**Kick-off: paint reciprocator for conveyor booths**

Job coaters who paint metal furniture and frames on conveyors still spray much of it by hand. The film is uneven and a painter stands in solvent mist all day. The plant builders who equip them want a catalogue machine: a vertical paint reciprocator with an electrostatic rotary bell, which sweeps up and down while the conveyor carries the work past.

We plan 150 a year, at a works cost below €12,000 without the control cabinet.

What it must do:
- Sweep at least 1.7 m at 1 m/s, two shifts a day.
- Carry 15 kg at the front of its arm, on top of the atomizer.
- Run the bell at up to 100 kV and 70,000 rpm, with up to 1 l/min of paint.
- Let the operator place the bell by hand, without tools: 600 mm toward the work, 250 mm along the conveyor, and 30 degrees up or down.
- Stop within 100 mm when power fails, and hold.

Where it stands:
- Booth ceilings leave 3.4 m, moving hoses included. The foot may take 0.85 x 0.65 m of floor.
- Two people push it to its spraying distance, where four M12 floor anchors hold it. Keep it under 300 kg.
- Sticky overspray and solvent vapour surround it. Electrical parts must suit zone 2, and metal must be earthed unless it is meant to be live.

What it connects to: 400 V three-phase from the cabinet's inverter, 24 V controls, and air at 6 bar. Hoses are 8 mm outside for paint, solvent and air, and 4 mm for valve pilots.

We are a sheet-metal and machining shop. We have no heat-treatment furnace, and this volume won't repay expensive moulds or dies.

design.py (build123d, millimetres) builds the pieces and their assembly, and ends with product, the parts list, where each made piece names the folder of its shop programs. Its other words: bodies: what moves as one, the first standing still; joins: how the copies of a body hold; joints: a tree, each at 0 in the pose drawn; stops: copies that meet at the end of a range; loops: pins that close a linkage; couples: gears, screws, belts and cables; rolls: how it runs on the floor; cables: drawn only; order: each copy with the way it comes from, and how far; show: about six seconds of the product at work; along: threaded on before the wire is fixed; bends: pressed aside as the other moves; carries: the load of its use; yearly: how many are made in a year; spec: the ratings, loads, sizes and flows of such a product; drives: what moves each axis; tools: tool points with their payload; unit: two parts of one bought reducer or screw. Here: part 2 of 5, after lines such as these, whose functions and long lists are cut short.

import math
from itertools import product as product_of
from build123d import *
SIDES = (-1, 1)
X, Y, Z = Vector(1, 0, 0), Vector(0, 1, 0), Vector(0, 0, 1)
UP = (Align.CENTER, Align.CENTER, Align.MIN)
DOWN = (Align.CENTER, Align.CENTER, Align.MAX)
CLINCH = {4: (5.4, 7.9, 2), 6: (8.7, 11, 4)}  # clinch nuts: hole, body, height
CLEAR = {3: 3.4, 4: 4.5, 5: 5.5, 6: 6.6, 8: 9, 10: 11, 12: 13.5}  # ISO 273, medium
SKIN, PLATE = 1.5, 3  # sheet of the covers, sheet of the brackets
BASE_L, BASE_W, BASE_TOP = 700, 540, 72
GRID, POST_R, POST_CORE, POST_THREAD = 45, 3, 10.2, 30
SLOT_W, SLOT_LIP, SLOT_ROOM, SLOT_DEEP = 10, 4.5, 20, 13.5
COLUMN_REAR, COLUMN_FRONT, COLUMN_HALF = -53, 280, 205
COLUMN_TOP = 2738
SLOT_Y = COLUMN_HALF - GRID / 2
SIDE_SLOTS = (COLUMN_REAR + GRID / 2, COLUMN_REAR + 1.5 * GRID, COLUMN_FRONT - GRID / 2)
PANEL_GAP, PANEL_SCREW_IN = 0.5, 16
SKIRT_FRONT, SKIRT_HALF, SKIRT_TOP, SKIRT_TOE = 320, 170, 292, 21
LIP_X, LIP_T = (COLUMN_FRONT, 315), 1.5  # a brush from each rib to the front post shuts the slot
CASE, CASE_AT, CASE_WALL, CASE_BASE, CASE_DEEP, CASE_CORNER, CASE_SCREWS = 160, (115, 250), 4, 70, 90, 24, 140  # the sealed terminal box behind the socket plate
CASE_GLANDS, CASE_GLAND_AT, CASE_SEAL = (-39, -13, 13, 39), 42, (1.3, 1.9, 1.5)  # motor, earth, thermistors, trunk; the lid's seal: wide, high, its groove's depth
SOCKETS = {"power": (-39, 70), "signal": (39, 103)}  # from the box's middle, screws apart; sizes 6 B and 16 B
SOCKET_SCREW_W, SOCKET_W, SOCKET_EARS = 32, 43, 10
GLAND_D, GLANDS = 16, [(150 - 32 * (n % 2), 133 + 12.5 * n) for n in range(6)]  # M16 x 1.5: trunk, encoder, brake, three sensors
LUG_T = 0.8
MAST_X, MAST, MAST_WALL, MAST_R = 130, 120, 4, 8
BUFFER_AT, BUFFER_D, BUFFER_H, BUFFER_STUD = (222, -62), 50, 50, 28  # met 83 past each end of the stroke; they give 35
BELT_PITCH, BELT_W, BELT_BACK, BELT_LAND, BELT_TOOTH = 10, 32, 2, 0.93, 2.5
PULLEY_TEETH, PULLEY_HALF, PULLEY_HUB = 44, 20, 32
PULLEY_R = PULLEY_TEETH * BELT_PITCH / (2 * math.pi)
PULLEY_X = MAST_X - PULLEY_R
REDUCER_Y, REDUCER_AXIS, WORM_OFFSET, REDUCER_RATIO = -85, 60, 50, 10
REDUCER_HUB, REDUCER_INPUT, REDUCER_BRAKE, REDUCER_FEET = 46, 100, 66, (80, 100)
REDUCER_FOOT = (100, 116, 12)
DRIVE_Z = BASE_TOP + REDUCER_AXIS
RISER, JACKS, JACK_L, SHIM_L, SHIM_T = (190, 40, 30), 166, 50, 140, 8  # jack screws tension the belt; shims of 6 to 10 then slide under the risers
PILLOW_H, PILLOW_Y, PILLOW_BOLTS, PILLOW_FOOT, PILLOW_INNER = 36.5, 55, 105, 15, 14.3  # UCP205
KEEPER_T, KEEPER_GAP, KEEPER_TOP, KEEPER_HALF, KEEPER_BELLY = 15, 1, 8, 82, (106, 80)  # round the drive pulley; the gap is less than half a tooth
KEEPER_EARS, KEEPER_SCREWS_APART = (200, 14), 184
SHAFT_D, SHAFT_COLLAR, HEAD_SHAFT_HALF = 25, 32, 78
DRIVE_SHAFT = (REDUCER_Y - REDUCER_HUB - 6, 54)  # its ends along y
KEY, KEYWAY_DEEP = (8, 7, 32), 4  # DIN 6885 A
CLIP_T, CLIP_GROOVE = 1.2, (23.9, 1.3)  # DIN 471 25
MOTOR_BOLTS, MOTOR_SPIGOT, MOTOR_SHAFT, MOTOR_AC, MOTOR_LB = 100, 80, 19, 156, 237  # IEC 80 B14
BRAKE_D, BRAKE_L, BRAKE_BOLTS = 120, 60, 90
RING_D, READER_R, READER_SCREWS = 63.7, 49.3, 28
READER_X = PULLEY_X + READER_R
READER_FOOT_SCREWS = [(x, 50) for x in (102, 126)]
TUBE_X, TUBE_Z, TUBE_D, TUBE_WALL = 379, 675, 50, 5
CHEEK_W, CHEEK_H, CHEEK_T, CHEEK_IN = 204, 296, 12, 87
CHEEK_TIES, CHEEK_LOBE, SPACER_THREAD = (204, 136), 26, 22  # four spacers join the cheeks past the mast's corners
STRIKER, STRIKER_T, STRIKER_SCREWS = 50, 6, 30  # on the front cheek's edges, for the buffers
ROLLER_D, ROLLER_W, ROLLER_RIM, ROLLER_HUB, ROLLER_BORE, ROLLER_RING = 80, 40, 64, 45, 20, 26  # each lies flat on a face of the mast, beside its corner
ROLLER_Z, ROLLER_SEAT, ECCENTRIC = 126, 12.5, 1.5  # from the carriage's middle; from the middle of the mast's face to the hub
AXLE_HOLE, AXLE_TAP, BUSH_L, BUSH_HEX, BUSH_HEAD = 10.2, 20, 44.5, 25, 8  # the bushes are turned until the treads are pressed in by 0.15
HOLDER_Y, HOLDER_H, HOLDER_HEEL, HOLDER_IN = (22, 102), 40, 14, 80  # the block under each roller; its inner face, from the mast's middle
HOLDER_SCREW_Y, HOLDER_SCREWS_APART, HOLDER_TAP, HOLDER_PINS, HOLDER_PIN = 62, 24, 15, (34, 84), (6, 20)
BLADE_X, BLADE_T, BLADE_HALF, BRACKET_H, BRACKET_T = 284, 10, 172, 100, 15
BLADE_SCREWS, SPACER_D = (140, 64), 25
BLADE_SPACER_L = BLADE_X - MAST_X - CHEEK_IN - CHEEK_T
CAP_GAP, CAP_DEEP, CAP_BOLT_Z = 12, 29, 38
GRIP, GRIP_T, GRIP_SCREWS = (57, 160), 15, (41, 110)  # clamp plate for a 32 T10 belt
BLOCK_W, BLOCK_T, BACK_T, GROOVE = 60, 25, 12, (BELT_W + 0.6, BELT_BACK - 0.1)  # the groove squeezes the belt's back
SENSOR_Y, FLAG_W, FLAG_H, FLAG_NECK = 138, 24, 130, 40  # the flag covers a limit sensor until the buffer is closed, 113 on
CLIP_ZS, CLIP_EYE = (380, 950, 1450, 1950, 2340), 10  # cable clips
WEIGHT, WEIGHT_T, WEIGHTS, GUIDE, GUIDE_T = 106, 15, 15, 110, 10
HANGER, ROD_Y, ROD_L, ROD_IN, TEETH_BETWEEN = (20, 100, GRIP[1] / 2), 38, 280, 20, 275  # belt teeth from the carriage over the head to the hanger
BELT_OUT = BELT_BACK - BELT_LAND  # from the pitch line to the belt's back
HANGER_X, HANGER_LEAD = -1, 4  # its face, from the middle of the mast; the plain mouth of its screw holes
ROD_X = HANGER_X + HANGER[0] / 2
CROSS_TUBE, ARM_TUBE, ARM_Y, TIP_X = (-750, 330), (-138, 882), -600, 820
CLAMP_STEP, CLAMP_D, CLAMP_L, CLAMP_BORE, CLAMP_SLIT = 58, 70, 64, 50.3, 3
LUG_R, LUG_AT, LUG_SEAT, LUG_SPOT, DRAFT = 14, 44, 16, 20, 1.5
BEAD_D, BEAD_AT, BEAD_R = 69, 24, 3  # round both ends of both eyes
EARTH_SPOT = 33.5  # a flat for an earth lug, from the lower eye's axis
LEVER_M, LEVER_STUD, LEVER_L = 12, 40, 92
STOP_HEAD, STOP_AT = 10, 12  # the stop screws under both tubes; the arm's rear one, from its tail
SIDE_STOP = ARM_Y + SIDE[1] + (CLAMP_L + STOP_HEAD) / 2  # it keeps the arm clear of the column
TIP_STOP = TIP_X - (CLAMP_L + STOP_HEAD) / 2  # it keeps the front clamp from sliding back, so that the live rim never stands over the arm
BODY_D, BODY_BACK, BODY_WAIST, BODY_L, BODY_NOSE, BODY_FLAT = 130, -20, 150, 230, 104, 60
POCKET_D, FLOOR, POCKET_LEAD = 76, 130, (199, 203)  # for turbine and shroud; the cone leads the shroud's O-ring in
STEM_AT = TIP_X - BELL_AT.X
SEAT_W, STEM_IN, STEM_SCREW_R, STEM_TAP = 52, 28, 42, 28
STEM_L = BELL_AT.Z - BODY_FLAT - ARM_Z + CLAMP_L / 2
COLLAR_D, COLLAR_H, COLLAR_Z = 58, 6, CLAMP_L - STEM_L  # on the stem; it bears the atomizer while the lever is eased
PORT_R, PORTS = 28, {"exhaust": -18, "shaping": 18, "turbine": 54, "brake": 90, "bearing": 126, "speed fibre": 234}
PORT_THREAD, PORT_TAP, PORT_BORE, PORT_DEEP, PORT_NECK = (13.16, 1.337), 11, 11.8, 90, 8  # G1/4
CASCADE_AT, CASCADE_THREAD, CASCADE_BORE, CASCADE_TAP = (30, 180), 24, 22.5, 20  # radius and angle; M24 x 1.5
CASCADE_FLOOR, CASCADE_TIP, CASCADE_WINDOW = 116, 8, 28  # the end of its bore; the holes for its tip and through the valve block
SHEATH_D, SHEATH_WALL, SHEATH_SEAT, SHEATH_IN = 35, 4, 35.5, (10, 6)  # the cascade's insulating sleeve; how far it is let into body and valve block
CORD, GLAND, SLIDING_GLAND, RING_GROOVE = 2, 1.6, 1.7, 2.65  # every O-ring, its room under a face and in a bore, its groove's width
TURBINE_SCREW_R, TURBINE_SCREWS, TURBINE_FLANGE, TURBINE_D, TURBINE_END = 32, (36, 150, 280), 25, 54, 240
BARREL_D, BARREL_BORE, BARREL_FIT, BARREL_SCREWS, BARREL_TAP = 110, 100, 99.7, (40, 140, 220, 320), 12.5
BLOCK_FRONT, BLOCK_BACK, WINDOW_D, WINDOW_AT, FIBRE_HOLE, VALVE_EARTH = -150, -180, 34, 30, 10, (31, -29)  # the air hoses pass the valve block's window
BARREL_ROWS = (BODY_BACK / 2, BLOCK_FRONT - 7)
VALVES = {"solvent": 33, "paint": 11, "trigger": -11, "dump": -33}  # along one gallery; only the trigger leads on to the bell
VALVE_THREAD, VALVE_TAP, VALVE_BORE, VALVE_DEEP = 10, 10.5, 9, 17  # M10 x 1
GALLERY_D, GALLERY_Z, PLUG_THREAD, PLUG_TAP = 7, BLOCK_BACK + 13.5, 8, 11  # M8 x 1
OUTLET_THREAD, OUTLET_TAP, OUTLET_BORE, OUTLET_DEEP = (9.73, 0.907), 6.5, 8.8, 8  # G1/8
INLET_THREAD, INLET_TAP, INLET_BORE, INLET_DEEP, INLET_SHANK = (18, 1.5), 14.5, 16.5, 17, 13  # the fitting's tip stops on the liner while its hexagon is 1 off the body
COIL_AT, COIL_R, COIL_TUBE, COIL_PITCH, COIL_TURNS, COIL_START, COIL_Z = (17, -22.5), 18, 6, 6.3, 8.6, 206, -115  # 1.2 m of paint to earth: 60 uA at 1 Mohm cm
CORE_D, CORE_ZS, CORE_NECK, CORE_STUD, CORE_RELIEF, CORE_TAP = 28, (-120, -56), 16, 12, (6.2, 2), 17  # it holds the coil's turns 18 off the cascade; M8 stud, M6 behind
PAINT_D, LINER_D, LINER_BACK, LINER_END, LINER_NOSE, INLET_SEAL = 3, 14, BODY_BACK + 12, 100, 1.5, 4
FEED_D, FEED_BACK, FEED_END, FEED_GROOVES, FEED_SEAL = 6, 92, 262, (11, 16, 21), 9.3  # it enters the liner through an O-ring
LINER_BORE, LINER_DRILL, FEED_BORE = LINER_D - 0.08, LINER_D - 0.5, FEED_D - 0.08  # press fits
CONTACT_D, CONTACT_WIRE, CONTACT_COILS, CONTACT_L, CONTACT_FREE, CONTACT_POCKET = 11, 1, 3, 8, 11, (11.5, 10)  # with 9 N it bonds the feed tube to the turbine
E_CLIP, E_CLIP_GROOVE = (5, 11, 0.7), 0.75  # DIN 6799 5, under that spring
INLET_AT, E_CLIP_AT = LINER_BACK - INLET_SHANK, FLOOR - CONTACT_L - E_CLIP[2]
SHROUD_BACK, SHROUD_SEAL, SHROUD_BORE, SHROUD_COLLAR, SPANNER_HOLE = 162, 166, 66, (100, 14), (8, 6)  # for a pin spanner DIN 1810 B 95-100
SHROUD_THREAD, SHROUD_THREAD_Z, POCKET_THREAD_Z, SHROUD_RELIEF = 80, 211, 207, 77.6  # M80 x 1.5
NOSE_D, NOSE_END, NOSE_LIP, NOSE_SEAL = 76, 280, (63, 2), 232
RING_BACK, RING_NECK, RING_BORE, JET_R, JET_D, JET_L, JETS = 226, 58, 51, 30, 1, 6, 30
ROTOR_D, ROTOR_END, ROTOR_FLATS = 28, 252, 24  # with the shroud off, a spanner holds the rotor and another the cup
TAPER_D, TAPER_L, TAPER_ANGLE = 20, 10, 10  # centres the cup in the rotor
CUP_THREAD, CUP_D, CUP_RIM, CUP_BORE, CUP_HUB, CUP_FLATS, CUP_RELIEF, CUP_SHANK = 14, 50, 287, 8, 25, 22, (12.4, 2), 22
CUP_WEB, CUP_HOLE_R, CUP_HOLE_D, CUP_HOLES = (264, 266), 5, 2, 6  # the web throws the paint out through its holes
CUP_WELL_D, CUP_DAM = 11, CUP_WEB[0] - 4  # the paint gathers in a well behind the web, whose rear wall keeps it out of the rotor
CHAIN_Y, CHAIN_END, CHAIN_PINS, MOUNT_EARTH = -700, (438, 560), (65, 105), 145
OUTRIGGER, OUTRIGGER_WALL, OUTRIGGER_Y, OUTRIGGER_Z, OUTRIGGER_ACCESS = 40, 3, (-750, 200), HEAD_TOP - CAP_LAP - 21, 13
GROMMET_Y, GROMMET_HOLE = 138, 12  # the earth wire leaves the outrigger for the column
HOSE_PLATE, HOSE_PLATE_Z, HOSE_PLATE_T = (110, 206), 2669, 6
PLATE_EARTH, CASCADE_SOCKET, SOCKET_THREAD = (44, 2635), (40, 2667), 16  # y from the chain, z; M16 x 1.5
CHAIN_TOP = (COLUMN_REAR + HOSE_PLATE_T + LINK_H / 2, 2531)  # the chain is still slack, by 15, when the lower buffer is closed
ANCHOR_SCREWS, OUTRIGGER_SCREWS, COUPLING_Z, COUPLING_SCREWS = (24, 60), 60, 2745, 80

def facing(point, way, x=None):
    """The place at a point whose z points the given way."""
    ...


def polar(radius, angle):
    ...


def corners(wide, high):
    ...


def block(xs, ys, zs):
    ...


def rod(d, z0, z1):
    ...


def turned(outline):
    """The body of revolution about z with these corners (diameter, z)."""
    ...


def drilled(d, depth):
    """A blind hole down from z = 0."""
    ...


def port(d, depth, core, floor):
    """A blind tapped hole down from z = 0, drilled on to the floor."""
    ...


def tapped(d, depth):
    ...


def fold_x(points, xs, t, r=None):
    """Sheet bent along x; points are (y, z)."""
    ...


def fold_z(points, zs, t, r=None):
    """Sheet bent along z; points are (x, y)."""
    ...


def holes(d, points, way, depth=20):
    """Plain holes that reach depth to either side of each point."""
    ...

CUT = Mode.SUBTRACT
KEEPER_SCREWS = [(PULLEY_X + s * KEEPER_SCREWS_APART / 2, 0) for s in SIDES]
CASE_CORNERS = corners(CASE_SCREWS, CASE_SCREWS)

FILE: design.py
def make_riser():
    with BuildPart() as riser:
        Box(*RISER, align=UP)
        with GridLocations(PILLOW_BOLTS, 0, 2, 1):
            Hole(CLEAR[10] / 2)
        with GridLocations(JACKS, 0, 2, 1):
            Hole(4)  # M8
    return riser.part


def make_shim():
    """Open to one side, so that it slides in past the screws."""
    with BuildPart() as shim:
        with BuildSketch():
            RectangleRounded(SHIM_L, RISER[1], 6)
            with Locations([(s * PILLOW_BOLTS / 2, -RISER[1] / 2) for s in SIDES]):
                SlotCenterToCenter(RISER[1], CLEAR[10], rotation=90, mode=CUT)
        extrude(amount=SHIM_T)
    return shim.part


def keyway(z):
    with BuildPart() as way:
        with BuildSketch(Plane.YZ.offset(SHAFT_D / 2 - KEYWAY_DEEP)):
            with Locations((0, z)):
                SlotOverall(KEY[2], KEY[0], rotation=90)
        extrude(amount=KEY[1])
    return way.part


SEAT_D = SHAFT_D - 0.02  # h7 in the hubs
CLIP_AT, HEAD_COLLAR = REDUCER_Y - REDUCER_HUB, PILLOW_INNER - PILLOW_Y
DRIVE_KEYS, HEAD_KEYS = (REDUCER_Y, 4), (4,)


def make_drive_shaft():
    (z0, z1), (groove, wide), collar = DRIVE_SHAFT, CLIP_GROOVE, REDUCER_Y + REDUCER_HUB
    with BuildPart() as shaft:
        add(turned([(0, z0), (SEAT_D - 2, z0), (SEAT_D, z0 + 1), (SEAT_D, CLIP_AT - wide), (groove, CLIP_AT - wide), (groove, CLIP_AT), (SEAT_D, CLIP_AT), (SEAT_D, collar),
                    (SHAFT_COLLAR, collar), (SHAFT_COLLAR, -PULLEY_HALF), (SEAT_D, -PULLEY_HALF), (SEAT_D, z1 - 1), (SEAT_D - 2, z1), (0, z1)]))
        for z in DRIVE_KEYS:
            add(keyway(z), mode=CUT)
    return shaft.part


def make_head_shaft():
    end, collar = HEAD_SHAFT_HALF, HEAD_COLLAR
    with BuildPart() as shaft:
        add(turned([(0, -end), (SEAT_D - 2, -end), (SEAT_D, 1 - end), (SEAT_D, collar), (SHAFT_COLLAR, collar), (SHAFT_COLLAR, -PULLEY_HALF),
                    (SEAT_D, -PULLEY_HALF), (SEAT_D, end - 1), (SEAT_D - 2, end), (0, end)]))
        add(keyway(HEAD_KEYS[0]), mode=CUT)
    return shaft.part


def make_belt_keeper():
    """It stands between the drive pulley's flanges, about its axis, and leaves the belt no room to climb out of the teeth."""
    foot, (belly, deep) = BASE_TOP - DRIVE_Z, KEEPER_BELLY
    with BuildPart() as keeper:
        with BuildSketch():
            with Locations((0, foot)):
                Rectangle(2 * KEEPER_HALF, -foot - KEEPER_TOP, align=(Align.CENTER, Align.MIN))
                Rectangle(*KEEPER_EARS, align=(Align.CENTER, Align.MIN))
            with Locations((0, -deep)):
                RectangleRounded(belly, deep / 2, 5, align=(Align.CENTER, Align.MIN))
            Circle(PULLEY_R + BELT_OUT + KEEPER_GAP, mode=CUT)
        extrude(amount=KEEPER_T)
        add(holes(CLEAR[6], [(x - PULLEY_X, foot, KEEPER_T / 2) for x, _ in KEEPER_SCREWS], Y), mode=CUT)
    return keeper.part


def make_reader_bracket():
    xs = (READER_FOOT_SCREWS[0][0] - 10, READER_FOOT_SCREWS[1][0] + 10)
    with BuildPart() as bracket:
        add(fold_x([(PULLEY_HUB - PLATE, DRIVE_Z + 24), (PULLEY_HUB - PLATE, BASE_TOP), (READER_FOOT_SCREWS[0][1] + 11, BASE_TOP)], xs, PLATE))
        add(holes(CLEAR[6], [(*p, BASE_TOP) for p in READER_FOOT_SCREWS], Z, PLATE), mode=CUT)
        add(holes(3, [(READER_X, PULLEY_HUB, DRIVE_Z + s * READER_SCREWS / 2) for s in SIDES], Y, PLATE), mode=CUT)  # M3
    return bracket.part


def make_sensor_bracket():
    wall = COLUMN_HALF - GRID
    with BuildPart() as bracket:
        add(fold_z([(0, SENSOR_Y - 15), (0, wall), (SIDE_SLOTS[0] - 14, wall)], (-15, 15), PLATE))
        add(holes(12.5, [(0, SENSOR_Y, 0)], X, PLATE), mode=CUT)
        add(holes(CLEAR[6], [(SIDE_SLOTS[0], wall, 0)], Y, PLATE), mode=CUT)
    return bracket.part


# Carriage

STRIKER_TAPS = [facing((BUFFER_AT[1] + y, z, CHEEK_T / 2), Y * z) for y, z in corners(STRIKER_SCREWS, CHEEK_H)]
HOLDER_Z = ROLLER_Z - ECCENTRIC
HOLDER_SCREWS = [(HOLDER_SCREW_Y, s * HOLDER_SCREWS_APART / 2) for s in SIDES]


def make_cheek():
    with BuildPart() as cheek:
        with BuildSketch():
            RectangleRounded(CHEEK_W, CHEEK_H, 4)
            RectangleRounded(CHEEK_TIES[0] + CHEEK_LOBE, CHEEK_TIES[1] + CHEEK_LOBE, 12)
            with Locations(corners(*CHEEK_TIES)):
                Circle(CLEAR[10] / 2, mode=CUT)
            with Locations([p for y, z in HOLDER_SCREWS for p in corners(2 * y, 2 * (HOLDER_Z + z))]):
                Circle(CLEAR[8] / 2, mode=CUT)
            with Locations([p for y in HOLDER_PINS for p in corners(2 * y, 2 * HOLDER_Z)]):
                Circle(HOLDER_PIN[0] / 2, mode=CUT)  # reamed
            with Locations(corners(*BLADE_SCREWS) + corners(*GRIP_SCREWS)):
                Circle(4, mode=CUT)  # M8, for the blade, or for flag and belt clamp
        extrude(amount=CHEEK_T)
        with Locations(STRIKER_TAPS):
            add(tapped(5, 12), mode=CUT)
    return cheek.part


def make_striker():
    with BuildPart() as striker:
        with BuildSketch():
            RectangleRounded(STRIKER, STRIKER, 8)
        extrude(amount=STRIKER_T)
        with Locations([(0, s * STRIKER_SCREWS / 2, STRIKER_T) for s in SIDES]):
            CounterSinkHole(CLEAR[5] / 2, 5.6, counter_sink_angle=90)  # ISO 10642 M5
    return striker.part


CHEEK_OUT = CHEEK_IN + CHEEK_T


def make_cheek_spacer():
    with BuildPart() as spacer:
        Cylinder(SPACER_D / 2, 2 * CHEEK_IN, align=UP)
        with Locations(facing((0, 0, 0), -Z), Pos(0, 0, 2 * CHEEK_IN)):
            add(tapped(10, SPACER_THREAD), mode=CUT)
    return spacer.part


def make_blade_spacer():
    with BuildPart() as spacer:
        Cylinder(SPACER_D / 2, BLADE_SPACER_L, align=UP)
        chamfer(spacer.edges().filter_by(GeomType.CIRCLE), 0.5)
        Hole(CLEAR[8] / 2)
    return spacer.part


def make_eccentric_bush():
    """The roller's axle. It is a little shorter than the hub, so that its head pinches the inner rings."""
    seat = ROLLER_BORE - 0.04
    with BuildPart() as bush:
        with BuildSketch():
            RegularPolygon(BUSH_HEX / 2, 6, major_radius=False)
        extrude(amount=BUSH_HEAD)
        add(turned([(0, 0), (seat, 0), (seat, 0.5 - BUSH_L), (seat - 1, -BUSH_L), (0, -BUSH_L)]))
        add(holes(AXLE_HOLE, [(ECCENTRIC, 0, 0)], Z, BUSH_L), mode=CUT)
    return bush.part


def off_mast(out, along):
    """From the mast's middle: out through one of its faces, and along that face toward the side corner."""
    return (out - along) / math.sqrt(2), (out + along) / math.sqrt(2)


AXLE_SEAT = facing(off_mast((MAST + ROLLER_D) / 2, ROLLER_SEAT), Y - X, Z)
HOLDER_PIN_SEATS = [facing((CHEEK_IN, y, 0), X) for y in HOLDER_PINS]
HOLDER_PIN_HOLE = (HOLDER_PIN[0] + 0.1, HOLDER_PIN[1] / 2 + 0.5)


def holder_section():
    (y0, y1), heel = HOLDER_Y, CHEEK_IN - HOLDER_HEEL
    return [(CHEEK_IN, y0), (CHEEK_IN, y1), (y1 - ROLLER_SEAT * math.sqrt(2), y1), off_mast(HOLDER_IN, ROLLER_SEAT), (heel, HOLDER_IN * math.sqrt(2) - heel), (heel, y0)]


def make_roller_block():
    """About the mast's axis. Pinned and screwed to a cheek, it holds a roller square to the mast's face."""
    with BuildPart() as holder:
        with BuildSketch():
            Polygon(*holder_section(), align=None)
        extrude(amount=HOLDER_H / 2, both=True)
        with Locations(AXLE_SEAT):
            add(tapped(10, AXLE_TAP), mode=CUT)
        with Locations([facing((CHEEK_IN, *p), X) for p in HOLDER_SCREWS]):
            add(tapped(8, HOLDER_TAP), mode=CUT)
        with Locations(HOLDER_PIN_SEATS):
            add(drilled(*HOLDER_PIN_HOLE), mode=CUT)
    return holder.part


def grip_plate(t):
    with BuildPart() as plate:
        Box(BLOCK_W, GRIP[1], t, align=UP)
        add(holes(CLEAR[8], corners(*GRIP_SCREWS), Z, t), mode=CUT)
    return plate.part


def make_belt_block():
    return grip_plate(BLOCK_T)


def make_back_plate():
    with BuildPart() as plate:
        add(grip_plate(BACK_T))
        Box(GROOVE[0], GRIP[1], GROOVE[1], align=UP, mode=CUT)
    return plate.part


def make_flag():
    x, z = BLADE_SCREWS[0] / 2, BLADE_SCREWS[1] / 2
    with BuildPart() as flag:
        with BuildSketch():
            with Locations((x, 0)):
                RectangleRounded(30, 2 * z + 30, 5)
                Rectangle(SENSOR_Y - x, FLAG_NECK, align=(Align.MIN, Align.CENTER))
            with Locations((SENSOR_Y, 0)):
                RectangleRounded(FLAG_W, FLAG_H, 3)
            with Locations([(x, s * z) for s in SIDES]):
                Circle(CLEAR[8] / 2, mode=CUT)
        extrude(amount=PLATE)
    return flag.part


def make_blade():
    with BuildPart() as blade:
        with BuildSketch():
            Rectangle(2 * BLADE_HALF, BRACKET_H)
            RectangleRounded(100, 50, 15, mode=CUT)
            with Locations(corners(*BLADE_SCREWS)):
                Circle(CLEAR[8] / 2, mode=CUT)
        extrude(amount=BLADE_T)
    return blade.part


def saddle(reach, low=BRACKET_H / 2):
    """A plate that bears on one side of the tube, whose axis is the origin."""
    with BuildSketch() as plate:
        with Locations((CAP_GAP, BRACKET_H / 2)):
            Rectangle(reach - CAP_GAP, BRACKET_H / 2 + low, align=(Align.MIN, Align.MAX))
        Circle(TUBE_D / 2, mode=CUT)
    return plate.sketch


CAP_BOLTS = [(CAP_GAP, s * CAP_BOLT_Z, BRACKET_T / 2) for s in SIDES]


def make_bracket():
    with BuildPart() as bracket:
        extrude(saddle(TUBE_X - BLADE_X), amount=BRACKET_T)
        with Locations([facing(p, -X) for p in CAP_BOLTS]):
            add(tapped(8, 20), mode=CUT)
    return bracket.part


def make_tube_cap():
    with BuildPart() as cap:
        extrude(saddle(CAP_GAP + CAP_DEEP), amount=BRACKET_T)
        add(holes(CLEAR[8], CAP_BOLTS, X, CAP_DEEP), mode=CUT)
    return cap.part


def make_chain_mount():
    pins = [(CHAIN_END[0] - TUBE_X, CHAIN_END[1] + z - TUBE_Z) for z in CHAIN_PINS]
    with BuildPart() as mount:
        extrude(saddle(pins[0][0] + 20, 20 - pins[0][1]), amount=BRACKET_T)
        with Locations([facing(p, -X) for p in CAP_BOLTS]):
            add(tapped(8, 20), mode=CUT)
        add(holes(6, [*pins, (pins[0][0], CHAIN_END[1] + MOUNT_EARTH - TUBE_Z)], Z, BRACKET_T), mode=CUT)  # M6
    return mount.part


# Counterweight

def weight_slice(size, corner, t):
    with BuildPart() as plate:
        with BuildSketch():
            RectangleRounded(size, size, corner, rotation=45)
            RectangleRounded(15, BELT_W + 6, 3, mode=CUT)
            with Locations([(ROD_X, s * ROD_Y) for s in SIDES]):
                Circle(5.5, mode=CUT)
        extrude(amount=t)
    return plate.part


def make_weight_plate():
    return weight_slice(WEIGHT, 8, WEIGHT_T)


def make_guide_plate():
    with BuildPart() as plate:
        add(weight_slice(GUIDE, 10, GUIDE_T))
        with PolarLocations(GUIDE / 2, 4, 45):
            Box(4, 20, GUIDE_T, align=UP, mode=CUT)  # clears the weld bead inside the mast
    return plate.part


HANGER_SCREWS = [(s * GRIP_SCREWS[0] / 2, (GRIP_SCREWS[1] - HANGER[2]) / 2) for s in SIDES]
HANGER_TAPS = [facing((0, s * ROD_Y, -HANGER[2] / 2), -Z) for s in SIDES]


def make_hanger():
    with BuildPart() as hanger:
        Box(*HANGER)
        with Locations((-HANGER[0] / 2, 0, 0)):
            Box(2 * GROOVE[1], GROOVE[0], HANGER[2], mode=CUT)
        add(holes(8, [(0, *p) for p in HANGER_SCREWS], X), mode=CUT)  # M8
        with Locations([facing((-HANGER[0] / 2, *p), -X) for p in HANGER_SCREWS]):
            add(drilled(CLEAR[8], HANGER_LEAD), mode=CUT)  # the threads begin under the groove
        with Locations(HANGER_TAPS):
            add(tapped(10, ROD_IN + 2), mode=CUT)
    return hanger.part


# Tubes and clamps

def tube(ends, *stops):
    """Its powder coat is antistatic, so that every clamp is earthed wherever it is set."""
    with BuildPart() as part:
        with BuildSketch():
            Circle(TUBE_D / 2)
            Circle(TUBE_D / 2 - TUBE_WALL, mode=CUT)
        extrude(amount=ends[1] - ends[0])
        add(holes(6, [(0, -TUBE_D / 2, stop - ends[0]) for stop in stops], Y, 2 * TUBE_WALL), mode=CUT)  # M6 for the stop screws
    return part.part


def make_cross_tube():
    return tube(CROSS_TUBE, SIDE_STOP)


def make_arm_tube():
    return tube(ARM_TUBE, ARM_TUBE[0] + STOP_AT, TIP_STOP)


CLAMP_EYES = (facing((0, 0, CLAMP_STEP), X, Y), facing((0, 0, 0), -Y, -X))  # z along the tube, y toward the slit, x toward the lever
CLAMP_EARTH = facing((-EARTH_SPOT, 0, 0), -X, -Z)


def is_hollow(solid, edge):
    normals = [face.normal_at(edge @ 0.5) for face in solid.faces() if edge in face.edges()]
    return normals[0].dot(normals[-1]) < 0.98 and solid.is_inside(edge @ 0.5 + (normals[0] - normals[1]).normalized() * 0.2)


def clamp_casting():
    """Parted at y = 0, with draft to both sides; the waist of the lower eye lies in a core. The crease between the eyes is drawn without its fillet"""
    lug = LUG_SEAT + 1.5
    with BuildPart() as eye:  # the upper eye and the lower lug lie along the parting
        with BuildSketch(Plane.YZ):
            with Locations((0, CLAMP_STEP)):
                Circle(CLAMP_D / 2)
        extrude(amount=CLAMP_L, both=True)
        with BuildSketch(Plane.XZ):
            with Locations((0, CLAMP_STEP)):
                Rectangle(CLAMP_L, 2 * CLAMP_D)
        extrude(amount=CLAMP_D, taper=DRAFT, mode=Mode.INTERSECT)
    with BuildPart() as half:
        with BuildSketch(Plane.YZ):
            Polygon((-LUG_R, 0), (-LUG_R, -LUG_AT), (LUG_R, -LUG_AT), (LUG_R, 0), align=None)
            with Locations((0, -LUG_AT)):
                Circle(LUG_R)
        extrude(amount=CLAMP_L, both=True)
        with BuildSketch(Plane.XZ):
            Rectangle(2 * lug, 2 * CLAMP_D)
        extrude(amount=CLAMP_D, taper=DRAFT, mode=Mode.INTERSECT)
        add(eye.part)
        with BuildSketch(Plane.XZ):
            Circle(CLAMP_D / 2 + 0.5)
        extrude(amount=CLAMP_L / 2, taper=DRAFT)
        with BuildSketch(Plane.XZ):
            with Locations((0, CLAMP_STEP + LUG_AT / 2)):
                SlotCenterToCenter(LUG_AT, 2 * LUG_R, rotation=90)
        extrude(amount=lug, taper=DRAFT)
        mirror(about=Plane.XZ)
        for low, high in ((-2 * LUG_AT, 0), (CLAMP_STEP + LUG_AT / 3, CLAMP_STEP + 2 * LUG_AT)):  # the roots of both lugs
            fillet([edge for edge in half.edges() if low < (edge @ 0.5).Z < high and is_hollow(half.part, edge)], 3)
        with Locations([frame * Pos(0, 0, s * BEAD_AT) for frame in CLAMP_EYES for s in SIDES]):
            Torus(BEAD_D / 2, BEAD_R)
    return half.part


def make_cross_clamp():
    with BuildPart() as machined:
        Cylinder(CLAMP_BORE / 2, 2 * CLAMP_L)
        add(block((-CLAMP_SLIT / 2, CLAMP_SLIT / 2), (0, 2 * LUG_AT), (-CLAMP_L, CLAMP_L)))
        with Locations(facing((0, LUG_AT, 0), X)):
            add(turned([(0, -30), (LEVER_M, -30), (LEVER_M, 0), (CLEAR[LEVER_M], 0), (CLEAR[LEVER_M], LUG_SEAT), (LUG_SPOT, LUG_SEAT), (LUG_SPOT, 30), (0, 30)]))  # thread, clearance, spot face
    with BuildPart() as clamp:
        add(clamp_casting())
        with Locations(*CLAMP_EYES):
            add(machined.part, mode=CUT)
        with Locations(CLAMP_EARTH):
            Box(2 * LUG_SPOT, LUG_SPOT, 5, align=UP, mode=CUT)
            Cylinder(3, EARTH_SPOT, align=DOWN, mode=CUT)  # M6
    return clamp.part


OUTRIGGER_HOLES = [y for s in SIDES for y in (s * SLOT_Y, CHAIN_Y + s * OUTRIGGER_SCREWS / 2)]


def make_outrigger():
    with BuildPart() as outrigger:
        with BuildSketch(Plane.XZ.offset(-OUTRIGGER_Y[1])):
            Rectangle(OUTRIGGER, OUTRIGGER)
            Rectangle(OUTRIGGER - 2 * OUTRIGGER_WALL, OUTRIGGER - 2 * OUTRIGGER_WALL, mode=CUT)
        extrude(amount=OUTRIGGER_Y[1] - OUTRIGGER_Y[0])
        add(holes(CLEAR[6], [(0, y, 0) for y in OUTRIGGER_HOLES], X, OUTRIGGER), mode=CUT)
        add(holes(OUTRIGGER_ACCESS, [(-OUTRIGGER / 2, y, 0) for y in OUTRIGGER_HOLES], X, OUTRIGGER_WALL), mode=CUT)  # heads and washers pass the rear wall
        add(holes(GROMMET_HOLE, [(OUTRIGGER / 2, GROMMET_Y, 0)], X, OUTRIGGER_WALL), mode=CUT)
    return outrigger.part


HOSE_PLATE_TAPS = [(s * y / 2, z) for y, z in ((ANCHOR_SCREWS[0], CHAIN_TOP[1] + ANCHOR_SCREWS[1]), (OUTRIGGER_SCREWS, OUTRIGGER_Z), (COUPLING_SCREWS, COUPLING_Z)) for s in SIDES]


def make_hose_plate():
    with BuildPart() as plate:
        with BuildSketch():
            RectangleRounded(*HOSE_PLATE, 8)
            with Locations([(y, z - HOSE_PLATE_Z) for y, z in (*HOSE_PLATE_TAPS, PLATE_EARTH)]):
                Circle(3, mode=CUT)  # M6
            with Locations((CASCADE_SOCKET[0], CASCADE_SOCKET[1] - HOSE_PLATE_Z)):
                Circle(SOCKET_THREAD / 2, mode=CUT)
        extrude(amount=HOSE_PLATE_T)
    return plate.part


# Atomizer: insulating plastic round a bought turbine

def radial(d, z, angles):
    """Places round a cylinder, facing out."""
    return [facing((*polar(d / 2, a), z), Vector(polar(1, a)), Z) for a in angles]

def body_outline():
    (inlet, _), core = INLET_THREAD, SHROUD_THREAD - 1.65
    outside = [(BARREL_FIT - 2, BODY_BACK), (BARREL_FIT, BODY_BACK + 1), (BARREL_FIT, 0), (BODY_D - 4, 0), (BODY_D, 2), (BODY_D, BODY_WAIST), (BODY_NOSE, BODY_L)]
    pocket = [(SHROUD_THREAD, BODY_L), (SHROUD_THREAD, POCKET_THREAD_Z), (core, POCKET_THREAD_Z), (core, POCKET_LEAD[1]), (POCKET_D, POCKET_LEAD[0]), (POCKET_D, FLOOR)]
    paint = [(CONTACT_POCKET[0], FLOOR), (CONTACT_POCKET[0], FLOOR - CONTACT_POCKET[1]), (FEED_BORE, FLOOR - CONTACT_POCKET[1]),
             (FEED_BORE, LINER_END), (LINER_DRILL, LINER_END), (LINER_DRILL, LINER_END - 1), (LINER_BORE, LINER_END - 1), (LINER_BORE, BODY_BACK + INLET_DEEP),
             (INLET_BORE, BODY_BACK + INLET_DEEP), (INLET_BORE, BODY_BACK + INLET_TAP), (inlet, BODY_BACK + INLET_TAP), (inlet, BODY_BACK)]
    return outside + pocket + paint


CASCADE_SEAT = facing((*polar(*CASCADE_AT), BODY_BACK + SHEATH_IN[0]), -Z)
CORE_SEAT = facing((*COIL_AT, BODY_BACK), -Z)


def make_atomizer_body():
    """One piece from the barrel to the shroud, so that no seam leads from the turbine to the earthed clamp under it."""
    with BuildPart() as body:
        add(turned(body_outline()))
        add(block((-BODY_D, BODY_D), (-BODY_D, -BODY_FLAT), (STEM_AT - SEAT_W / 2, STEM_AT + SEAT_W / 2)), mode=CUT)
        with Locations(facing((0, -BODY_FLAT, STEM_AT), -Y)):
            add(rod(TUBE_D, -STEM_IN, 0), mode=CUT)
        with Locations((0, -STEM_SCREW_R)):
            add(rod(CLEAR[8], BODY_BACK, STEM_AT), mode=CUT)
        with Locations([facing((*polar(PORT_R, a), BODY_BACK), -Z) for a in PORTS.values()]):
            add(port(PORT_THREAD[0], PORT_TAP, PORT_BORE, PORT_DEEP), mode=CUT)
            add(rod(PORT_NECK, BODY_BACK - FLOOR, 0), mode=CUT)
        with Locations(polar(*CASCADE_AT)):
            add(rod(SHEATH_SEAT, BODY_BACK, BODY_BACK + SHEATH_IN[0]), mode=CUT)
            add(rod(CASCADE_TIP, CASCADE_FLOOR, FLOOR), mode=CUT)
        with Locations(CASCADE_SEAT):
            add(port(CASCADE_THREAD, CASCADE_TAP, CASCADE_BORE, CASCADE_FLOOR - CASCADE_SEAT.position.Z), mode=CUT)
        with Locations(CORE_SEAT):
            add(tapped(8, CORE_STUD + 2), mode=CUT)
        with Locations([(*polar(TURBINE_SCREW_R, a), FLOOR) for a in TURBINE_SCREWS]):
            add(tapped(4, 17), mode=CUT)
        with Locations(radial(BARREL_FIT, BARREL_ROWS[0], BARREL_SCREWS)):
            add(tapped(5, BARREL_TAP), mode=CUT)
    return body.part


BARREL_SEATS = [seat for z in BARREL_ROWS for seat in radial(BARREL_D, z, BARREL_SCREWS)]


def make_barrel():
    """It slides on over the valve block once coil, hoses and cascade are connected."""
    with BuildPart() as barrel:
        add(turned([(BARREL_BORE, BLOCK_BACK), (BARREL_D, BLOCK_BACK), (BARREL_D, 0), (BARREL_BORE, 0)]))
        with Locations(BARREL_SEATS):
            CounterSinkHole(CLEAR[5] / 2, 5.6, BARREL_D - BARREL_BORE, 90)  # ISO 10642 M5
    return barrel.part


def make_cascade_sleeve():
    with BuildPart() as sleeve:
        Cylinder(SHEATH_D / 2, BODY_BACK - BLOCK_FRONT + sum(SHEATH_IN) - 0.5, align=UP)
        Hole(SHEATH_D / 2 - SHEATH_WALL)
    return sleeve.part


def make_coil_core():
    """It fills the paint coil, and carries the valve block while the barrel is off."""
    (back, front), (relief, wide), tip = CORE_ZS, CORE_RELIEF, BODY_BACK + CORE_STUD
    with BuildPart() as core:
        add(turned([(0, BLOCK_FRONT), (CORE_NECK, BLOCK_FRONT), (CORE_NECK, back), (CORE_D - 2, back), (CORE_D, back + 1), (CORE_D, front - 1), (CORE_D - 2, front), (CORE_NECK, front),
                    (CORE_NECK, BODY_BACK), (relief, BODY_BACK), (relief, BODY_BACK + wide), (8, BODY_BACK + wide), (8, tip - 0.8), (6.4, tip), (0, tip)]))
        with Locations(facing((0, 0, BLOCK_FRONT), -Z)):
            add(tapped(6, CORE_TAP), mode=CUT)
    return core.part


STEM_HOLE = facing((-TUBE_D / 2, 0, BODY_FLAT - STEM_SCREW_R), -X)


def make_stem():
    spigot = TUBE_D - 0.1
    with BuildPart() as stem:
        add(turned([(0, -STEM_L), (TUBE_D - 2, -STEM_L), (TUBE_D, 1 - STEM_L), (TUBE_D, COLLAR_Z), (COLLAR_D, COLLAR_Z), (COLLAR_D, COLLAR_Z + COLLAR_H),
                    (spigot, COLLAR_Z + COLLAR_H), (spigot, STEM_IN - 1), (spigot - 2, STEM_IN), (0, STEM_IN)]))
        with Locations(STEM_HOLE):
            add(tapped(8, STEM_TAP), mode=CUT)
    return stem.part


VALVE_SEATS = {name: facing((0, y, BLOCK_BACK), -Z, X) for name, y in VALVES.items()}
OUTLET = Pos(0, VALVES["trigger"], BLOCK_FRONT)
FIBRE_AT = polar(PORT_R, PORTS["speed fibre"])
GALLERY_ENDS = radial(BARREL_FIT, GALLERY_Z, (90, 270))


def make_valve_block():
    with BuildPart() as valves:
        add(rod(BARREL_FIT, BLOCK_BACK, BLOCK_FRONT))
        chamfer(valves.edges().filter_by(GeomType.CIRCLE), 1)
        for d, at in ((WINDOW_D, (WINDOW_AT, 0)), (CASCADE_WINDOW, polar(*CASCADE_AT)), (FIBRE_HOLE, FIBRE_AT), (CLEAR[6], COIL_AT)):
            with Locations(at):
                add(rod(d, BLOCK_BACK, BLOCK_FRONT), mode=CUT)
        with Locations(polar(*CASCADE_AT)):
            add(rod(SHEATH_SEAT, BLOCK_FRONT - SHEATH_IN[1], BLOCK_FRONT), mode=CUT)
        with Locations(*VALVE_SEATS.values()):
            add(port(VALVE_THREAD, VALVE_TAP, VALVE_BORE, VALVE_DEEP), mode=CUT)
        with Locations(GALLERY_ENDS):
            add(port(PLUG_THREAD, PLUG_TAP, GALLERY_D, BARREL_BORE / 2), mode=CUT)
        with Locations(OUTLET):
            add(port(OUTLET_THREAD[0], OUTLET_TAP, OUTLET_BORE, OUTLET_DEEP), mode=CUT)
            add(rod(PAINT_D, GALLERY_Z - BLOCK_FRONT, 0), mode=CUT)
        with Locations(radial(BARREL_FIT, BARREL_ROWS[1], BARREL_SCREWS)):
            add(tapped(5, BARREL_TAP), mode=CUT)
        with Locations(facing((*VALVE_EARTH, BLOCK_BACK), -Z)):
            add(tapped(6, 13.5), mode=CUT)
    return valves.part


E_CLIP_SEAT = [E_CLIP_AT - FEED_BACK + z for z in (0, E_CLIP_GROOVE)]


def make_feed_tube():
    with BuildPart() as feed:
        add(turned([(PAINT_D, 0), (FEED_D - 0.6, 0), (FEED_D, 1), (FEED_D, FEED_END - FEED_BACK), (PAINT_D, FEED_END - FEED_BACK)]))
        for z in FEED_GROOVES:  # the body's plastic closes into them
            add(turned([(FEED_D - 0.5, z), (FEED_D, z), (FEED_D, z + 2), (FEED_D - 0.5, z + 2)]), mode=CUT)
        add(turned([(E_CLIP[0], z) for z in E_CLIP_SEAT] + [(FEED_D, z) for z in E_CLIP_SEAT[::-1]]), mode=CUT)
    return feed.part


def make_contact_spring():
    with BuildPart() as spring:
        Cylinder(CONTACT_D / 2, CONTACT_L, align=UP)
        Hole(CONTACT_D / 2 - CONTACT_WIRE)
    return spring.part


INLET_GLAND = INLET_SEAL + 2 * CORD


def make_liner():
    """An O-ring at each end keeps the paint in its bore: one under the inlet fitting's tip, one round the feed tube."""
    nose, gland = LINER_END - LINER_NOSE, LINER_END - RING_GROOVE
    with BuildPart() as liner:
        add(turned([(INLET_GLAND, LINER_BACK), (LINER_D, LINER_BACK), (LINER_D, nose - 1), (LINER_DRILL - 0.1, nose), (LINER_DRILL - 0.1, LINER_END),
                    (FEED_SEAL, LINER_END), (FEED_SEAL, gland), (FEED_BORE, gland), (FEED_BORE, FEED_BACK), (PAINT_D, FEED_BACK), (PAINT_D, LINER_BACK + GLAND), (INLET_GLAND, LINER_BACK + GLAND)]))
    return liner.part


SHROUD_GROOVE, NOSE_GROOVE = POCKET_D - 2 * SLIDING_GLAND, TURBINE_D - 2 * SLIDING_GLAND
SPANNER_HOLES = radial(SHROUD_COLLAR[0], BODY_L + SHROUD_COLLAR[1] / 2, (90, 270))


def make_shroud():
    """The black nose. Its long sleeve holds the shaping air, which presses it out against its seal."""
    sleeve, (collar, wide), (lip, thick), relief = POCKET_D - 0.1, SHROUD_COLLAR, NOSE_LIP, BODY_L - RING_GROOVE
    with BuildPart() as shroud:
        add(turned([(SHROUD_BORE, SHROUD_BACK), (sleeve - 2, SHROUD_BACK), (sleeve, SHROUD_BACK + 1),
                    (sleeve, SHROUD_SEAL), (SHROUD_GROOVE, SHROUD_SEAL), (SHROUD_GROOVE, SHROUD_SEAL + RING_GROOVE), (sleeve, SHROUD_SEAL + RING_GROOVE),
                    (sleeve, SHROUD_THREAD_Z - 2), (SHROUD_THREAD, SHROUD_THREAD_Z), (SHROUD_THREAD, relief), (SHROUD_RELIEF, relief), (SHROUD_RELIEF, BODY_L),
                    (collar, BODY_L), (collar, BODY_L + wide), (NOSE_D, NOSE_END - 24), (NOSE_D, NOSE_END - 2), (NOSE_D - 4, NOSE_END),
                    (lip, NOSE_END), (lip, NOSE_END - thick), (SHROUD_BORE, NOSE_END - thick)]))
        with Locations(SPANNER_HOLES):
            add(drilled(*SPANNER_HOLE), mode=CUT)
    return shroud.part


def make_air_ring():
    """It slides over the turbine's O-ring, and the shroud's lip holds it there."""
    flange, (lip, thick) = SHROUD_BORE - 0.1, NOSE_LIP
    with BuildPart() as ring:
        add(turned([(TURBINE_D + 2, RING_BACK), (RING_NECK, RING_BACK), (RING_NECK, NOSE_END - JET_L), (flange, NOSE_END - JET_L), (flange, NOSE_END - thick), (lip - 0.1, NOSE_END - thick),
                    (lip - 0.1, NOSE_END), (RING_BORE, NOSE_END), (RING_BORE, TURBINE_END + 0.2), (TURBINE_D, TURBINE_END + 0.2), (TURBINE_D, RING_BACK + 3.5)]))
        with Locations((0, 0, NOSE_END)):
            with PolarLocations(JET_R, JETS):
                Cylinder(JET_D / 2, JET_L, align=DOWN, mode=CUT)  # shaping air
    return ring.part


def taper(z):
    """The corner of the cup's seat at z."""
    return TAPER_D + 2 * (z - ROTOR_END) * math.tan(math.radians(TAPER_ANGLE)), z


CUP_BACK, CUP_NECK, CUP_SHOULDER = ROTOR_END - CUP_SHANK, ROTOR_END - TAPER_L + 0.5, ROTOR_END + 2


def make_bell_cup():
    """The thread only draws it into the taper, on which it is balanced to G 1."""
    relief, wide = CUP_RELIEF
    with BuildPart() as cup:
        add(turned([(CUP_BORE, CUP_BACK), (relief, CUP_BACK), (CUP_THREAD, CUP_BACK + 0.8), (CUP_THREAD, CUP_NECK - wide), (relief, CUP_NECK - wide), (relief, CUP_NECK),  # M14 x 1
                    taper(CUP_NECK), taper(CUP_SHOULDER), (CUP_HUB, CUP_SHOULDER), (CUP_HUB, CUP_WEB[0]),
                    (CUP_D, CUP_RIM - 1), (CUP_D, CUP_RIM), (CUP_D - 1.6, CUP_RIM), (14, CUP_WEB[1]), (0, CUP_WEB[1]), (0, CUP_WEB[0]),
                    (CUP_WELL_D, CUP_WEB[0]), (CUP_WELL_D, CUP_DAM), (CUP_BORE, CUP_DAM)]))
        for s in SIDES:
            add(block((-CUP_HUB, CUP_HUB), (s * CUP_FLATS / 2, s * CUP_HUB), (CUP_SHOULDER, CUP_WEB[0])), mode=CUT)
        with PolarLocations(CUP_HOLE_R, CUP_HOLES):
            add(turned([(0, CUP_WEB[0] - 1.6), (CUP_HOLE_D, CUP_WEB[0] - 1), (CUP_HOLE_D, CUP_WEB[1]), (0, CUP_WEB[1])]), mode=CUT)
    return cup.part


# Bought parts, to their catalogue sizes

HEX = {6: (10, 4), 8: (13, 5.3), 10: (16, 6.4), 12: (18, 7.5)}  # across flats, height of a bolt's head
SOCKET_HEAD = {3: (5.5, 2.5), 4: (7, 3), 5: (8.5, 4), 6: (10, 5), 8: (13, 6), 10: (16, 8), 12: (18, 10)}  # diameter, key
BUTTON_HEAD = {5: (9.5, 2.75, 3), 6: (10.5, 3.3, 4), 8: (14, 4.4, 5), 10: (17.5, 5.5, 6)}  # diameter, height, key
WASHER = {5: (5.3, 10, 1), 6: (6.4, 12, 1.6), 8: (8.4, 16, 1.6), 10: (10.5, 20, 2), 12: (13, 24, 2.5)}
WIDE_WASHER = (6.4, 18, 1.6)  # ISO 7093 M6


def hexagon(flats, z0, z1):
    with BuildPart() as prism:
        with BuildSketch(Plane.XY.offset(z0)):
            RegularPolygon(flats / 2, 6, major_radius=False)
        extrude(amount=z1 - z0)
    return prism.part


def make_screw(standard, d, length):
    with BuildPart() as screw:
        add(turned([(0, -length), (d - 1, -length), (d, 0.5 - length), (d, 0), (0, 0)]))
        if standard == "ISO4017":
            add(hexagon(HEX[d][0], 0, HEX[d][1]))
        elif standard == "DIN6921":
            add(turned([(0, 0), (17, 0), (17, 1.2), (13, 2.4), (0, 2.4)]))
            add(hexagon(HEX[d][0], 0, d))
        elif standard == "ISO4762":
            Cylinder(SOCKET_HEAD[d][0] / 2, d, align=UP)
            add(hexagon(SOCKET_HEAD[d][1], 0.45 * d, d), mode=CUT)
        elif standard == "ISO7380":
            wide, high, key = BUTTON_HEAD[d]
            add(turned([(0, 0), (wide, 0), (wide, 0.15 * high), (0.9 * wide, 0.4 * high), (0.7 * wide, 0.75 * high), (0.42 * wide, high), (0, high)]))
            add(hexagon(key, 0.3 * high, high), mode=CUT)
        elif standard == "ISO10642":
            Cone(d / 2, 1.12 * d, 0.62 * d, align=DOWN)
            add(hexagon(BUTTON_HEAD[d][2], -0.44 * d, 0), mode=CUT)
        else:
            add(hexagon(d / 2, -0.4 * d, 0), mode=CUT)
    return screw.part


def make_washer(bore, outside, thick):
    with BuildPart() as washer:
        Cylinder(outside / 2, thick, align=UP)
        Hole(bore / 2)
    return washer.part


def make_nut(d, high, collar=0):
    with BuildPart() as nut:
        add(hexagon(HEX[d][0], 0, high))
        Cylinder(0.45 * HEX[d][0], high + collar, align=UP)
        Cylinder(d / 2, high + collar, align=UP, mode=CUT)
    return nut.part


def make_tie_rod():
    return turned([(0, -ROD_L), (8.8, -ROD_L), (10, 0.6 - ROD_L), (10, 0), (0, 0)])


def make_o_ring(bore):
    with BuildPart() as ring:
        Torus((bore + CORD) / 2, CORD / 2)
    return ring.part


def make_clinch_nut(d):
    shank, body, high = CLINCH[d]
    return turned([(d, -0.9), (shank, -0.9), (shank, 0), (body, 0), (body, high), (d, high)])


def make_standoff(d, shank, length):
    return turned([(d, 0), (shank, 0), (shank, length), (d, length)])


def make_slot_nut():
    """Its shoulders bear under the slot's lips at z = 0; the slot runs along x."""
    with BuildPart() as nut:
        with BuildSketch(Plane.YZ.offset(-8)):
            Polygon((-7.5, 0), (-7.5, -5), (-5, -7.5), (5, -7.5), (7.5, -5), (7.5, 0), (4.85, 0), (4.85, 1.8), (-4.85, 1.8), (-4.85, 0), align=None)
        extrude(amount=22)
        with Locations((11.4, 0, -7)):
            Sphere(2)  # the sprung ball
        Cylinder(3, 30, mode=CUT)
    return nut.part


def make_panel_block():
    """Locks in a slot of the face x = 0, and carries a panel toward +y."""
    reach = GRID / 2 - SKIN
    with BuildPart() as holder:
        add(block((0, 26), (-9, reach), (-10, 10)))
        add(block((-SLOT_LIP, 0), (-4.95, 4.95), (-10, 10)))
        add(block((-SLOT_LIP - 3.5, -SLOT_LIP), (-8, 8), (-10, 10)))
        add(holes(5, [(PANEL_SCREW_IN, reach, 0)], Y, 14), mode=CUT)
    return holder.part


def make_cable_clip():
    """Locks in a slot of the face z = 0, which runs along x."""
    with BuildPart() as clip:
        add(block((-6, 6), (-11, 11), (0, CLIP_EYE + 10)))
        add(block((-6, 6), (-8, 8), (CLIP_EYE - 5, CLIP_EYE + 7)), mode=CUT)
        add(block((-4, 4), (-4.95, 4.95), (-SLOT_LIP, 0)))
        add(block((-4, 4), (-8, 8), (-SLOT_LIP - 3.5, -SLOT_LIP)))
    return clip.part


def make_grommet():
    hole, wall = GROMMET_HOLE, OUTRIGGER_WALL
    return turned([(hole - 4, -3), (hole - 1, -3), (hole + 1.5, 0), (hole, 0), (hole, wall), (hole + 5, wall), (hole + 5, wall + 2), (hole - 4, wall + 2)])


def make_gland():
    with BuildPart() as gland:
        add(turned([(0, -7), (GLAND_D, -7), (GLAND_D, 15), (12, 19), (0, 19)]))
        add(hexagon(18, 0, 3))
        add(hexagon(18, 6, 14))
        Hole(4.6)
    return gland.part


def make_gland_nut():
    with BuildPart() as nut:
        add(hexagon(19, 0, 3))
        Hole(GLAND_D / 2)
    return nut.part


def make_slot_lip():
    """The blade parts its bristles; those that it bends aside aren't drawn"""
    with BuildPart() as lip:
        add(block(LIP_X, (-LIP_T / 2, LIP_T / 2), (SKIRT_TOP + 1, COLUMN_TOP - 1)))
        with Locations((BLADE_X + BLADE_T, 0, TUBE_Z)):
            Box(2 * BLADE_T + 10, LIP_T, BRACKET_H, align=(Align.MAX, Align.CENTER, Align.CENTER), mode=CUT)
    return lip.part


def make_socket(long):
    with BuildPart() as socket:
        with BuildSketch():
            RectangleRounded(SOCKET_W, long + SOCKET_EARS, 4)
        extrude(amount=4)
        with BuildSketch():
            RectangleRounded(SOCKET_W, long - SOCKET_EARS, 4)
        extrude(amount=29)
        Box(34, long - 19, 14, align=DOWN)  # the insert's terminals
        with Locations((0, 0, 29)):
            Box(34, long - 19, 4, align=DOWN, mode=CUT)
            with GridLocations(12, 6.7, 2, 3 if long < 100 else 8):
                Cylinder(1.3, 14, align=DOWN, mode=CUT)
        add(holes(CLEAR[4], corners(SOCKET_SCREW_W, long), Z, 5), mode=CUT)
    return socket.part


CASE_SOCKET_SCREWS = [(x + u, v) for x, long in SOCKETS.values() for u, v in corners(SOCKET_SCREW_W, long)]
CASE_ENTRIES = [facing((x, -CASE / 2, CASE_GLAND_AT), -Y) for x in CASE_GLANDS]
CASE_TAPS = {  # thread, depth, places; all are blind
    "sockets": (4, 7, [facing(p, -Z) for p in CASE_SOCKET_SCREWS]),
    "plate": (6, 12, [facing(p, -Z) for p in CASE_CORNERS]),
    "lid": (6, 12, [Pos(*p, CASE_BASE) for p in CASE_CORNERS])}


def case_room(outset=0):
    """The inside of the terminal box; its screws lie outside, in the corners."""
    with BuildSketch() as room:
        Rectangle(CASE - 2 * CASE_WALL, CASE - 2 * CASE_WALL)
        chamfer(room.vertices(), CASE_CORNER)
        if outset:
            offset(amount=outset, kind=Kind.INTERSECTION)
    return room.sketch


def case_seam(wide):
    return case_room((CASE_WALL + wide) / 2) - case_room((CASE_WALL - wide) / 2)


def make_terminal_box():
    """It comes drilled for sockets and glands."""
    with BuildPart() as box:
        with BuildSketch():
            RectangleRounded(CASE, CASE, 6)
        extrude(amount=CASE_BASE)
        extrude(Plane.XY.offset(CASE_WALL) * case_room(), amount=CASE_BASE, dir=Z, mode=CUT)
        with Locations(CASE_SOCKET_SCREWS):
            Cylinder(4.5, 13, align=UP)
        with BuildSketch():
            for x, long in SOCKETS.values():
                with Locations((x, 0)):
                    Rectangle(35, long - 18)
        extrude(amount=CASE_WALL, mode=CUT)
        add(holes(GLAND_D + 0.2, [entry.position for entry in CASE_ENTRIES], Y, CASE_WALL), mode=CUT)
        for d, depth, places in CASE_TAPS.values():
            with Locations(places):
                add(tapped(d, depth), mode=CUT)
    return box.part


def make_terminal_lid():
    with BuildPart() as lid:
        with BuildSketch():
            RectangleRounded(CASE, CASE, 6)
        extrude(amount=CASE_DEEP - CASE_BASE)
        extrude(case_room(), amount=CASE_DEEP - CASE_BASE - CASE_WALL, dir=Z, mode=CUT)
        extrude(case_seam(CASE_WALL / 2), amount=CASE_SEAL[2], dir=Z, mode=CUT)
        add(holes(CLEAR[6], CASE_CORNERS, Z, CASE_DEEP), mode=CUT)
    return lid.part


def make_terminal_seal():
    wide, high, groove = CASE_SEAL
    with BuildPart() as seal:
        extrude(Plane.XY.offset(groove - high) * case_seam(wide), amount=high, dir=Z)
    return seal.part


LUG_MOUTH = Pos(22, 0, 2.4)  # where the wire enters


def make_earth_lug():
    with BuildPart() as lug:
        Cylinder(6, LUG_T, align=UP)
        add(block((0, 12), (-2, 2), (0, LUG_T)))
        with Locations(facing((11, 0, 2.4), X)):
            add(rod(4.4, 0, 11))
        Cylinder(3.2, 2, mode=CUT)
    return lug.part


MOTOR_SCREWS = [polar(MOTOR_BOLTS / 2, a) for a in range(45, 360, 90)]
MOTOR_GLAND, THERMISTOR_GLAND = facing((49, 97, -102), X), facing((49, 97, -130), X)


def make_motor():
    front, back = -42, 0.4 * MOTOR_AC - MOTOR_LB
    with BuildPart() as motor:
        with BuildSketch(Plane.XY.offset(front)):
            Circle(0.44 * MOTOR_AC)
            with PolarLocations(0.45 * MOTOR_AC, 36):
                Rectangle(0.1 * MOTOR_AC - 0.2, 2.8)  # fins
        extrude(amount=back - front)
        add(turned([(0, front - 19), (150, front - 19), (150, front), (120, front), (120, 0), (MOTOR_SPIGOT, 0), (MOTOR_SPIGOT, 3), (0, 3)]))
        add(block((-49, 49), (60, 123), (-151, -53)))  # terminal box
        add(block((-51, 51), (116, 124), (-153, -51)))
        with Locations(MOTOR_GLAND):
            add(rod(20, 0, 14))
        with Locations(THERMISTOR_GLAND):
            add(rod(15, 0, 14))
        add(holes(6, MOTOR_SCREWS, Z, 12), mode=CUT)
        add(rod(MOTOR_SHAFT + 0.2, -MOTOR_LB, 5), mode=CUT)
        add(rod(75.2, -150, -50), mode=CUT)  # the stator's bore
    return motor.part


def make_motor_cowl():
    with BuildPart() as cowl:
        add(rod(MOTOR_AC, -MOTOR_LB, 0.4 * MOTOR_AC - MOTOR_LB))
        fillet(cowl.edges().group_by(Axis.Z)[0], 8)
        add(rod(MOTOR_AC - 9, 3 - MOTOR_LB, 0), mode=CUT)
        with BuildSketch(Plane.XY.offset(-MOTOR_LB)):
            with PolarLocations(38, 18):
                SlotOverall(40, 5)  # air grille
        extrude(amount=3, mode=CUT)
    return cowl.part


def make_motor_rotor():
    with BuildPart() as rotor:
        add(rod(MOTOR_SHAFT, 16 - MOTOR_LB, 40))
        add(rod(74.6, -147, -53))  # squirrel cage
        add(block((-3, 3), (0, 12), (5, 35)))  # key
        with Locations((0, 0, 31 - MOTOR_LB)):
            with PolarLocations(32, 7):
                Box(48, 3, 25)  # fan
    return rotor.part


MOTOR_FACE = facing((-REDUCER_INPUT, 0, WORM_OFFSET), X, Y)  # in the reducer, whose origin lies on its output axis
BRAKE_FACE = facing((REDUCER_BRAKE, 0, WORM_OFFSET), X, -Z)
BRAKE_SCREWS = [polar(BRAKE_BOLTS / 2, a) for a in (90, 210, 330)]
BRAKE_GLAND = facing((0, BRAKE_D / 2 + 14, BRAKE_L - 14), Y)
WORM_END = REDUCER_INPUT + REDUCER_BRAKE


def make_reducer():
    with BuildPart() as case:
        Box(120, 85, 144, align=(Align.CENTER, Align.CENTER, Align.MIN))
        fillet(case.edges().filter_by(Axis.Y), 8)
    with BuildPart() as reducer:
        with Locations((0, 0, -REDUCER_AXIS)):
            add(case.part)
            Box(*REDUCER_FOOT, align=UP)
            add(holes(CLEAR[8], corners(*REDUCER_FEET), Z, REDUCER_FOOT[2]), mode=CUT)
        with Locations(MOTOR_FACE):
            add(turned([(0, 0), (120, 0), (120, 10), (60, 10), (60, 45), (0, 45)]))  # IEC 80 B14 flange
            add(rod(BRAKE_D, WORM_END - 14, WORM_END))
            add(turned([(0, 0), (MOTOR_SPIGOT + 0.03, 0), (MOTOR_SPIGOT + 0.03, 4), (30.1, 4), (30.1, 129.9), (36.1, 129.9), (36.1, 140), (20.1, 140), (20.1, WORM_END), (0, WORM_END)]), mode=CUT)
            add(holes(CLEAR[6], MOTOR_SCREWS, Z, 10), mode=CUT)
        with Locations(BRAKE_FACE):
            add(holes(5, BRAKE_SCREWS, Z, 13), mode=CUT)
        add(holes(40.1, [(0, 0, 0)], Y, 50), mode=CUT)
        add(holes(80, [(0, 0, 0)], Y, 12.1), mode=CUT)  # the wheel's oil bath
    return reducer.part


def make_worm():
    with BuildPart() as worm:
        add(turned([(0, 45), (MOTOR_SHAFT + 0.02, 45), (MOTOR_SHAFT + 0.02, 4.5), (30, 4.5), (30, 70), (26, 70), (26, 130), (36, 130), (36, 139.9), (20, 139.9), (20, WORM_END), (19, WORM_END), (19, WORM_END + 30), (0, WORM_END + 30)]))
        add(block((-3, 3), (0, 12.3), (4, 44)), mode=CUT)
        add(block((-3, 3), (0, 12), (WORM_END + 7, WORM_END + 27)))  # the brake's key
    return worm.part


def make_worm_wheel():
    with BuildPart() as wheel:
        add(rod(40, -REDUCER_HUB, REDUCER_HUB))
        add(rod(73, -12, 12))
        add(rod(SHAFT_D, -REDUCER_HUB, REDUCER_HUB), mode=CUT)
        add(block((0, 15.8), (-4, 4), (-REDUCER_HUB, REDUCER_HUB)), mode=CUT)
    return wheel.part


def make_brake():
    with BuildPart() as brake:
        add(rod(BRAKE_D, 0, BRAKE_L))  # a sealed case round armature, coil and springs
        chamfer(brake.edges().group_by(Axis.Z)[-1], 3)
        with Locations(BRAKE_GLAND):
            add(rod(15, -16, 0))
        add(rod(80, 7, 14.1), mode=CUT)
        add(rod(31, 0, 35), mode=CUT)
        add(holes(CLEAR[5], BRAKE_SCREWS, Z, BRAKE_L), mode=CUT)
    return brake.part


def make_brake_disc():
    with BuildPart() as disc:
        add(rod(76, 7.05, 14.05))
        add(rod(30, 7.05, 27))
        add(rod(19.02, 0, 30), mode=CUT)
        add(block((0, -12.3), (-3, 3), (0, 30)), mode=CUT)
    return disc.part


def make_key():
    with BuildPart() as key:
        with BuildSketch():
            SlotOverall(KEY[2], KEY[0])
        extrude(amount=KEY[1])
    return key.part


def make_dowel(d, length):
    with BuildPart() as dowel:
        Cylinder(d / 2, length, align=UP)
        chamfer(dowel.edges().filter_by(GeomType.CIRCLE), 0.1 * d)
    return dowel.part


def make_circlip():
    with BuildPart() as clip:
        with BuildSketch():
            with Locations((0, 0.6)):
                Circle(CLIP_GROOVE[0] / 2 + 2.4)
            with Locations((0, -13)):
                RectangleRounded(12.2, 6.5, 1)
            Circle(CLIP_GROOVE[0] / 2, mode=CUT)
            Rectangle(4.2, 20, align=(Align.CENTER, Align.MAX), mode=CUT)
            with Locations([(s * 4.1, -13.8) for s in SIDES]):
                Circle(1, mode=CUT)
        extrude(amount=CLIP_T)
    return clip.part


TOOTH = [(-2.65, 0), (-1.75, BELT_TOOTH), (1.75, BELT_TOOTH), (2.65, 0)]  # along the belt, under its land
GAP = [(-3.3, -0.5), (-2.1, BELT_TOOTH + 0.2), (2.1, BELT_TOOTH + 0.2), (3.3, -0.5)]
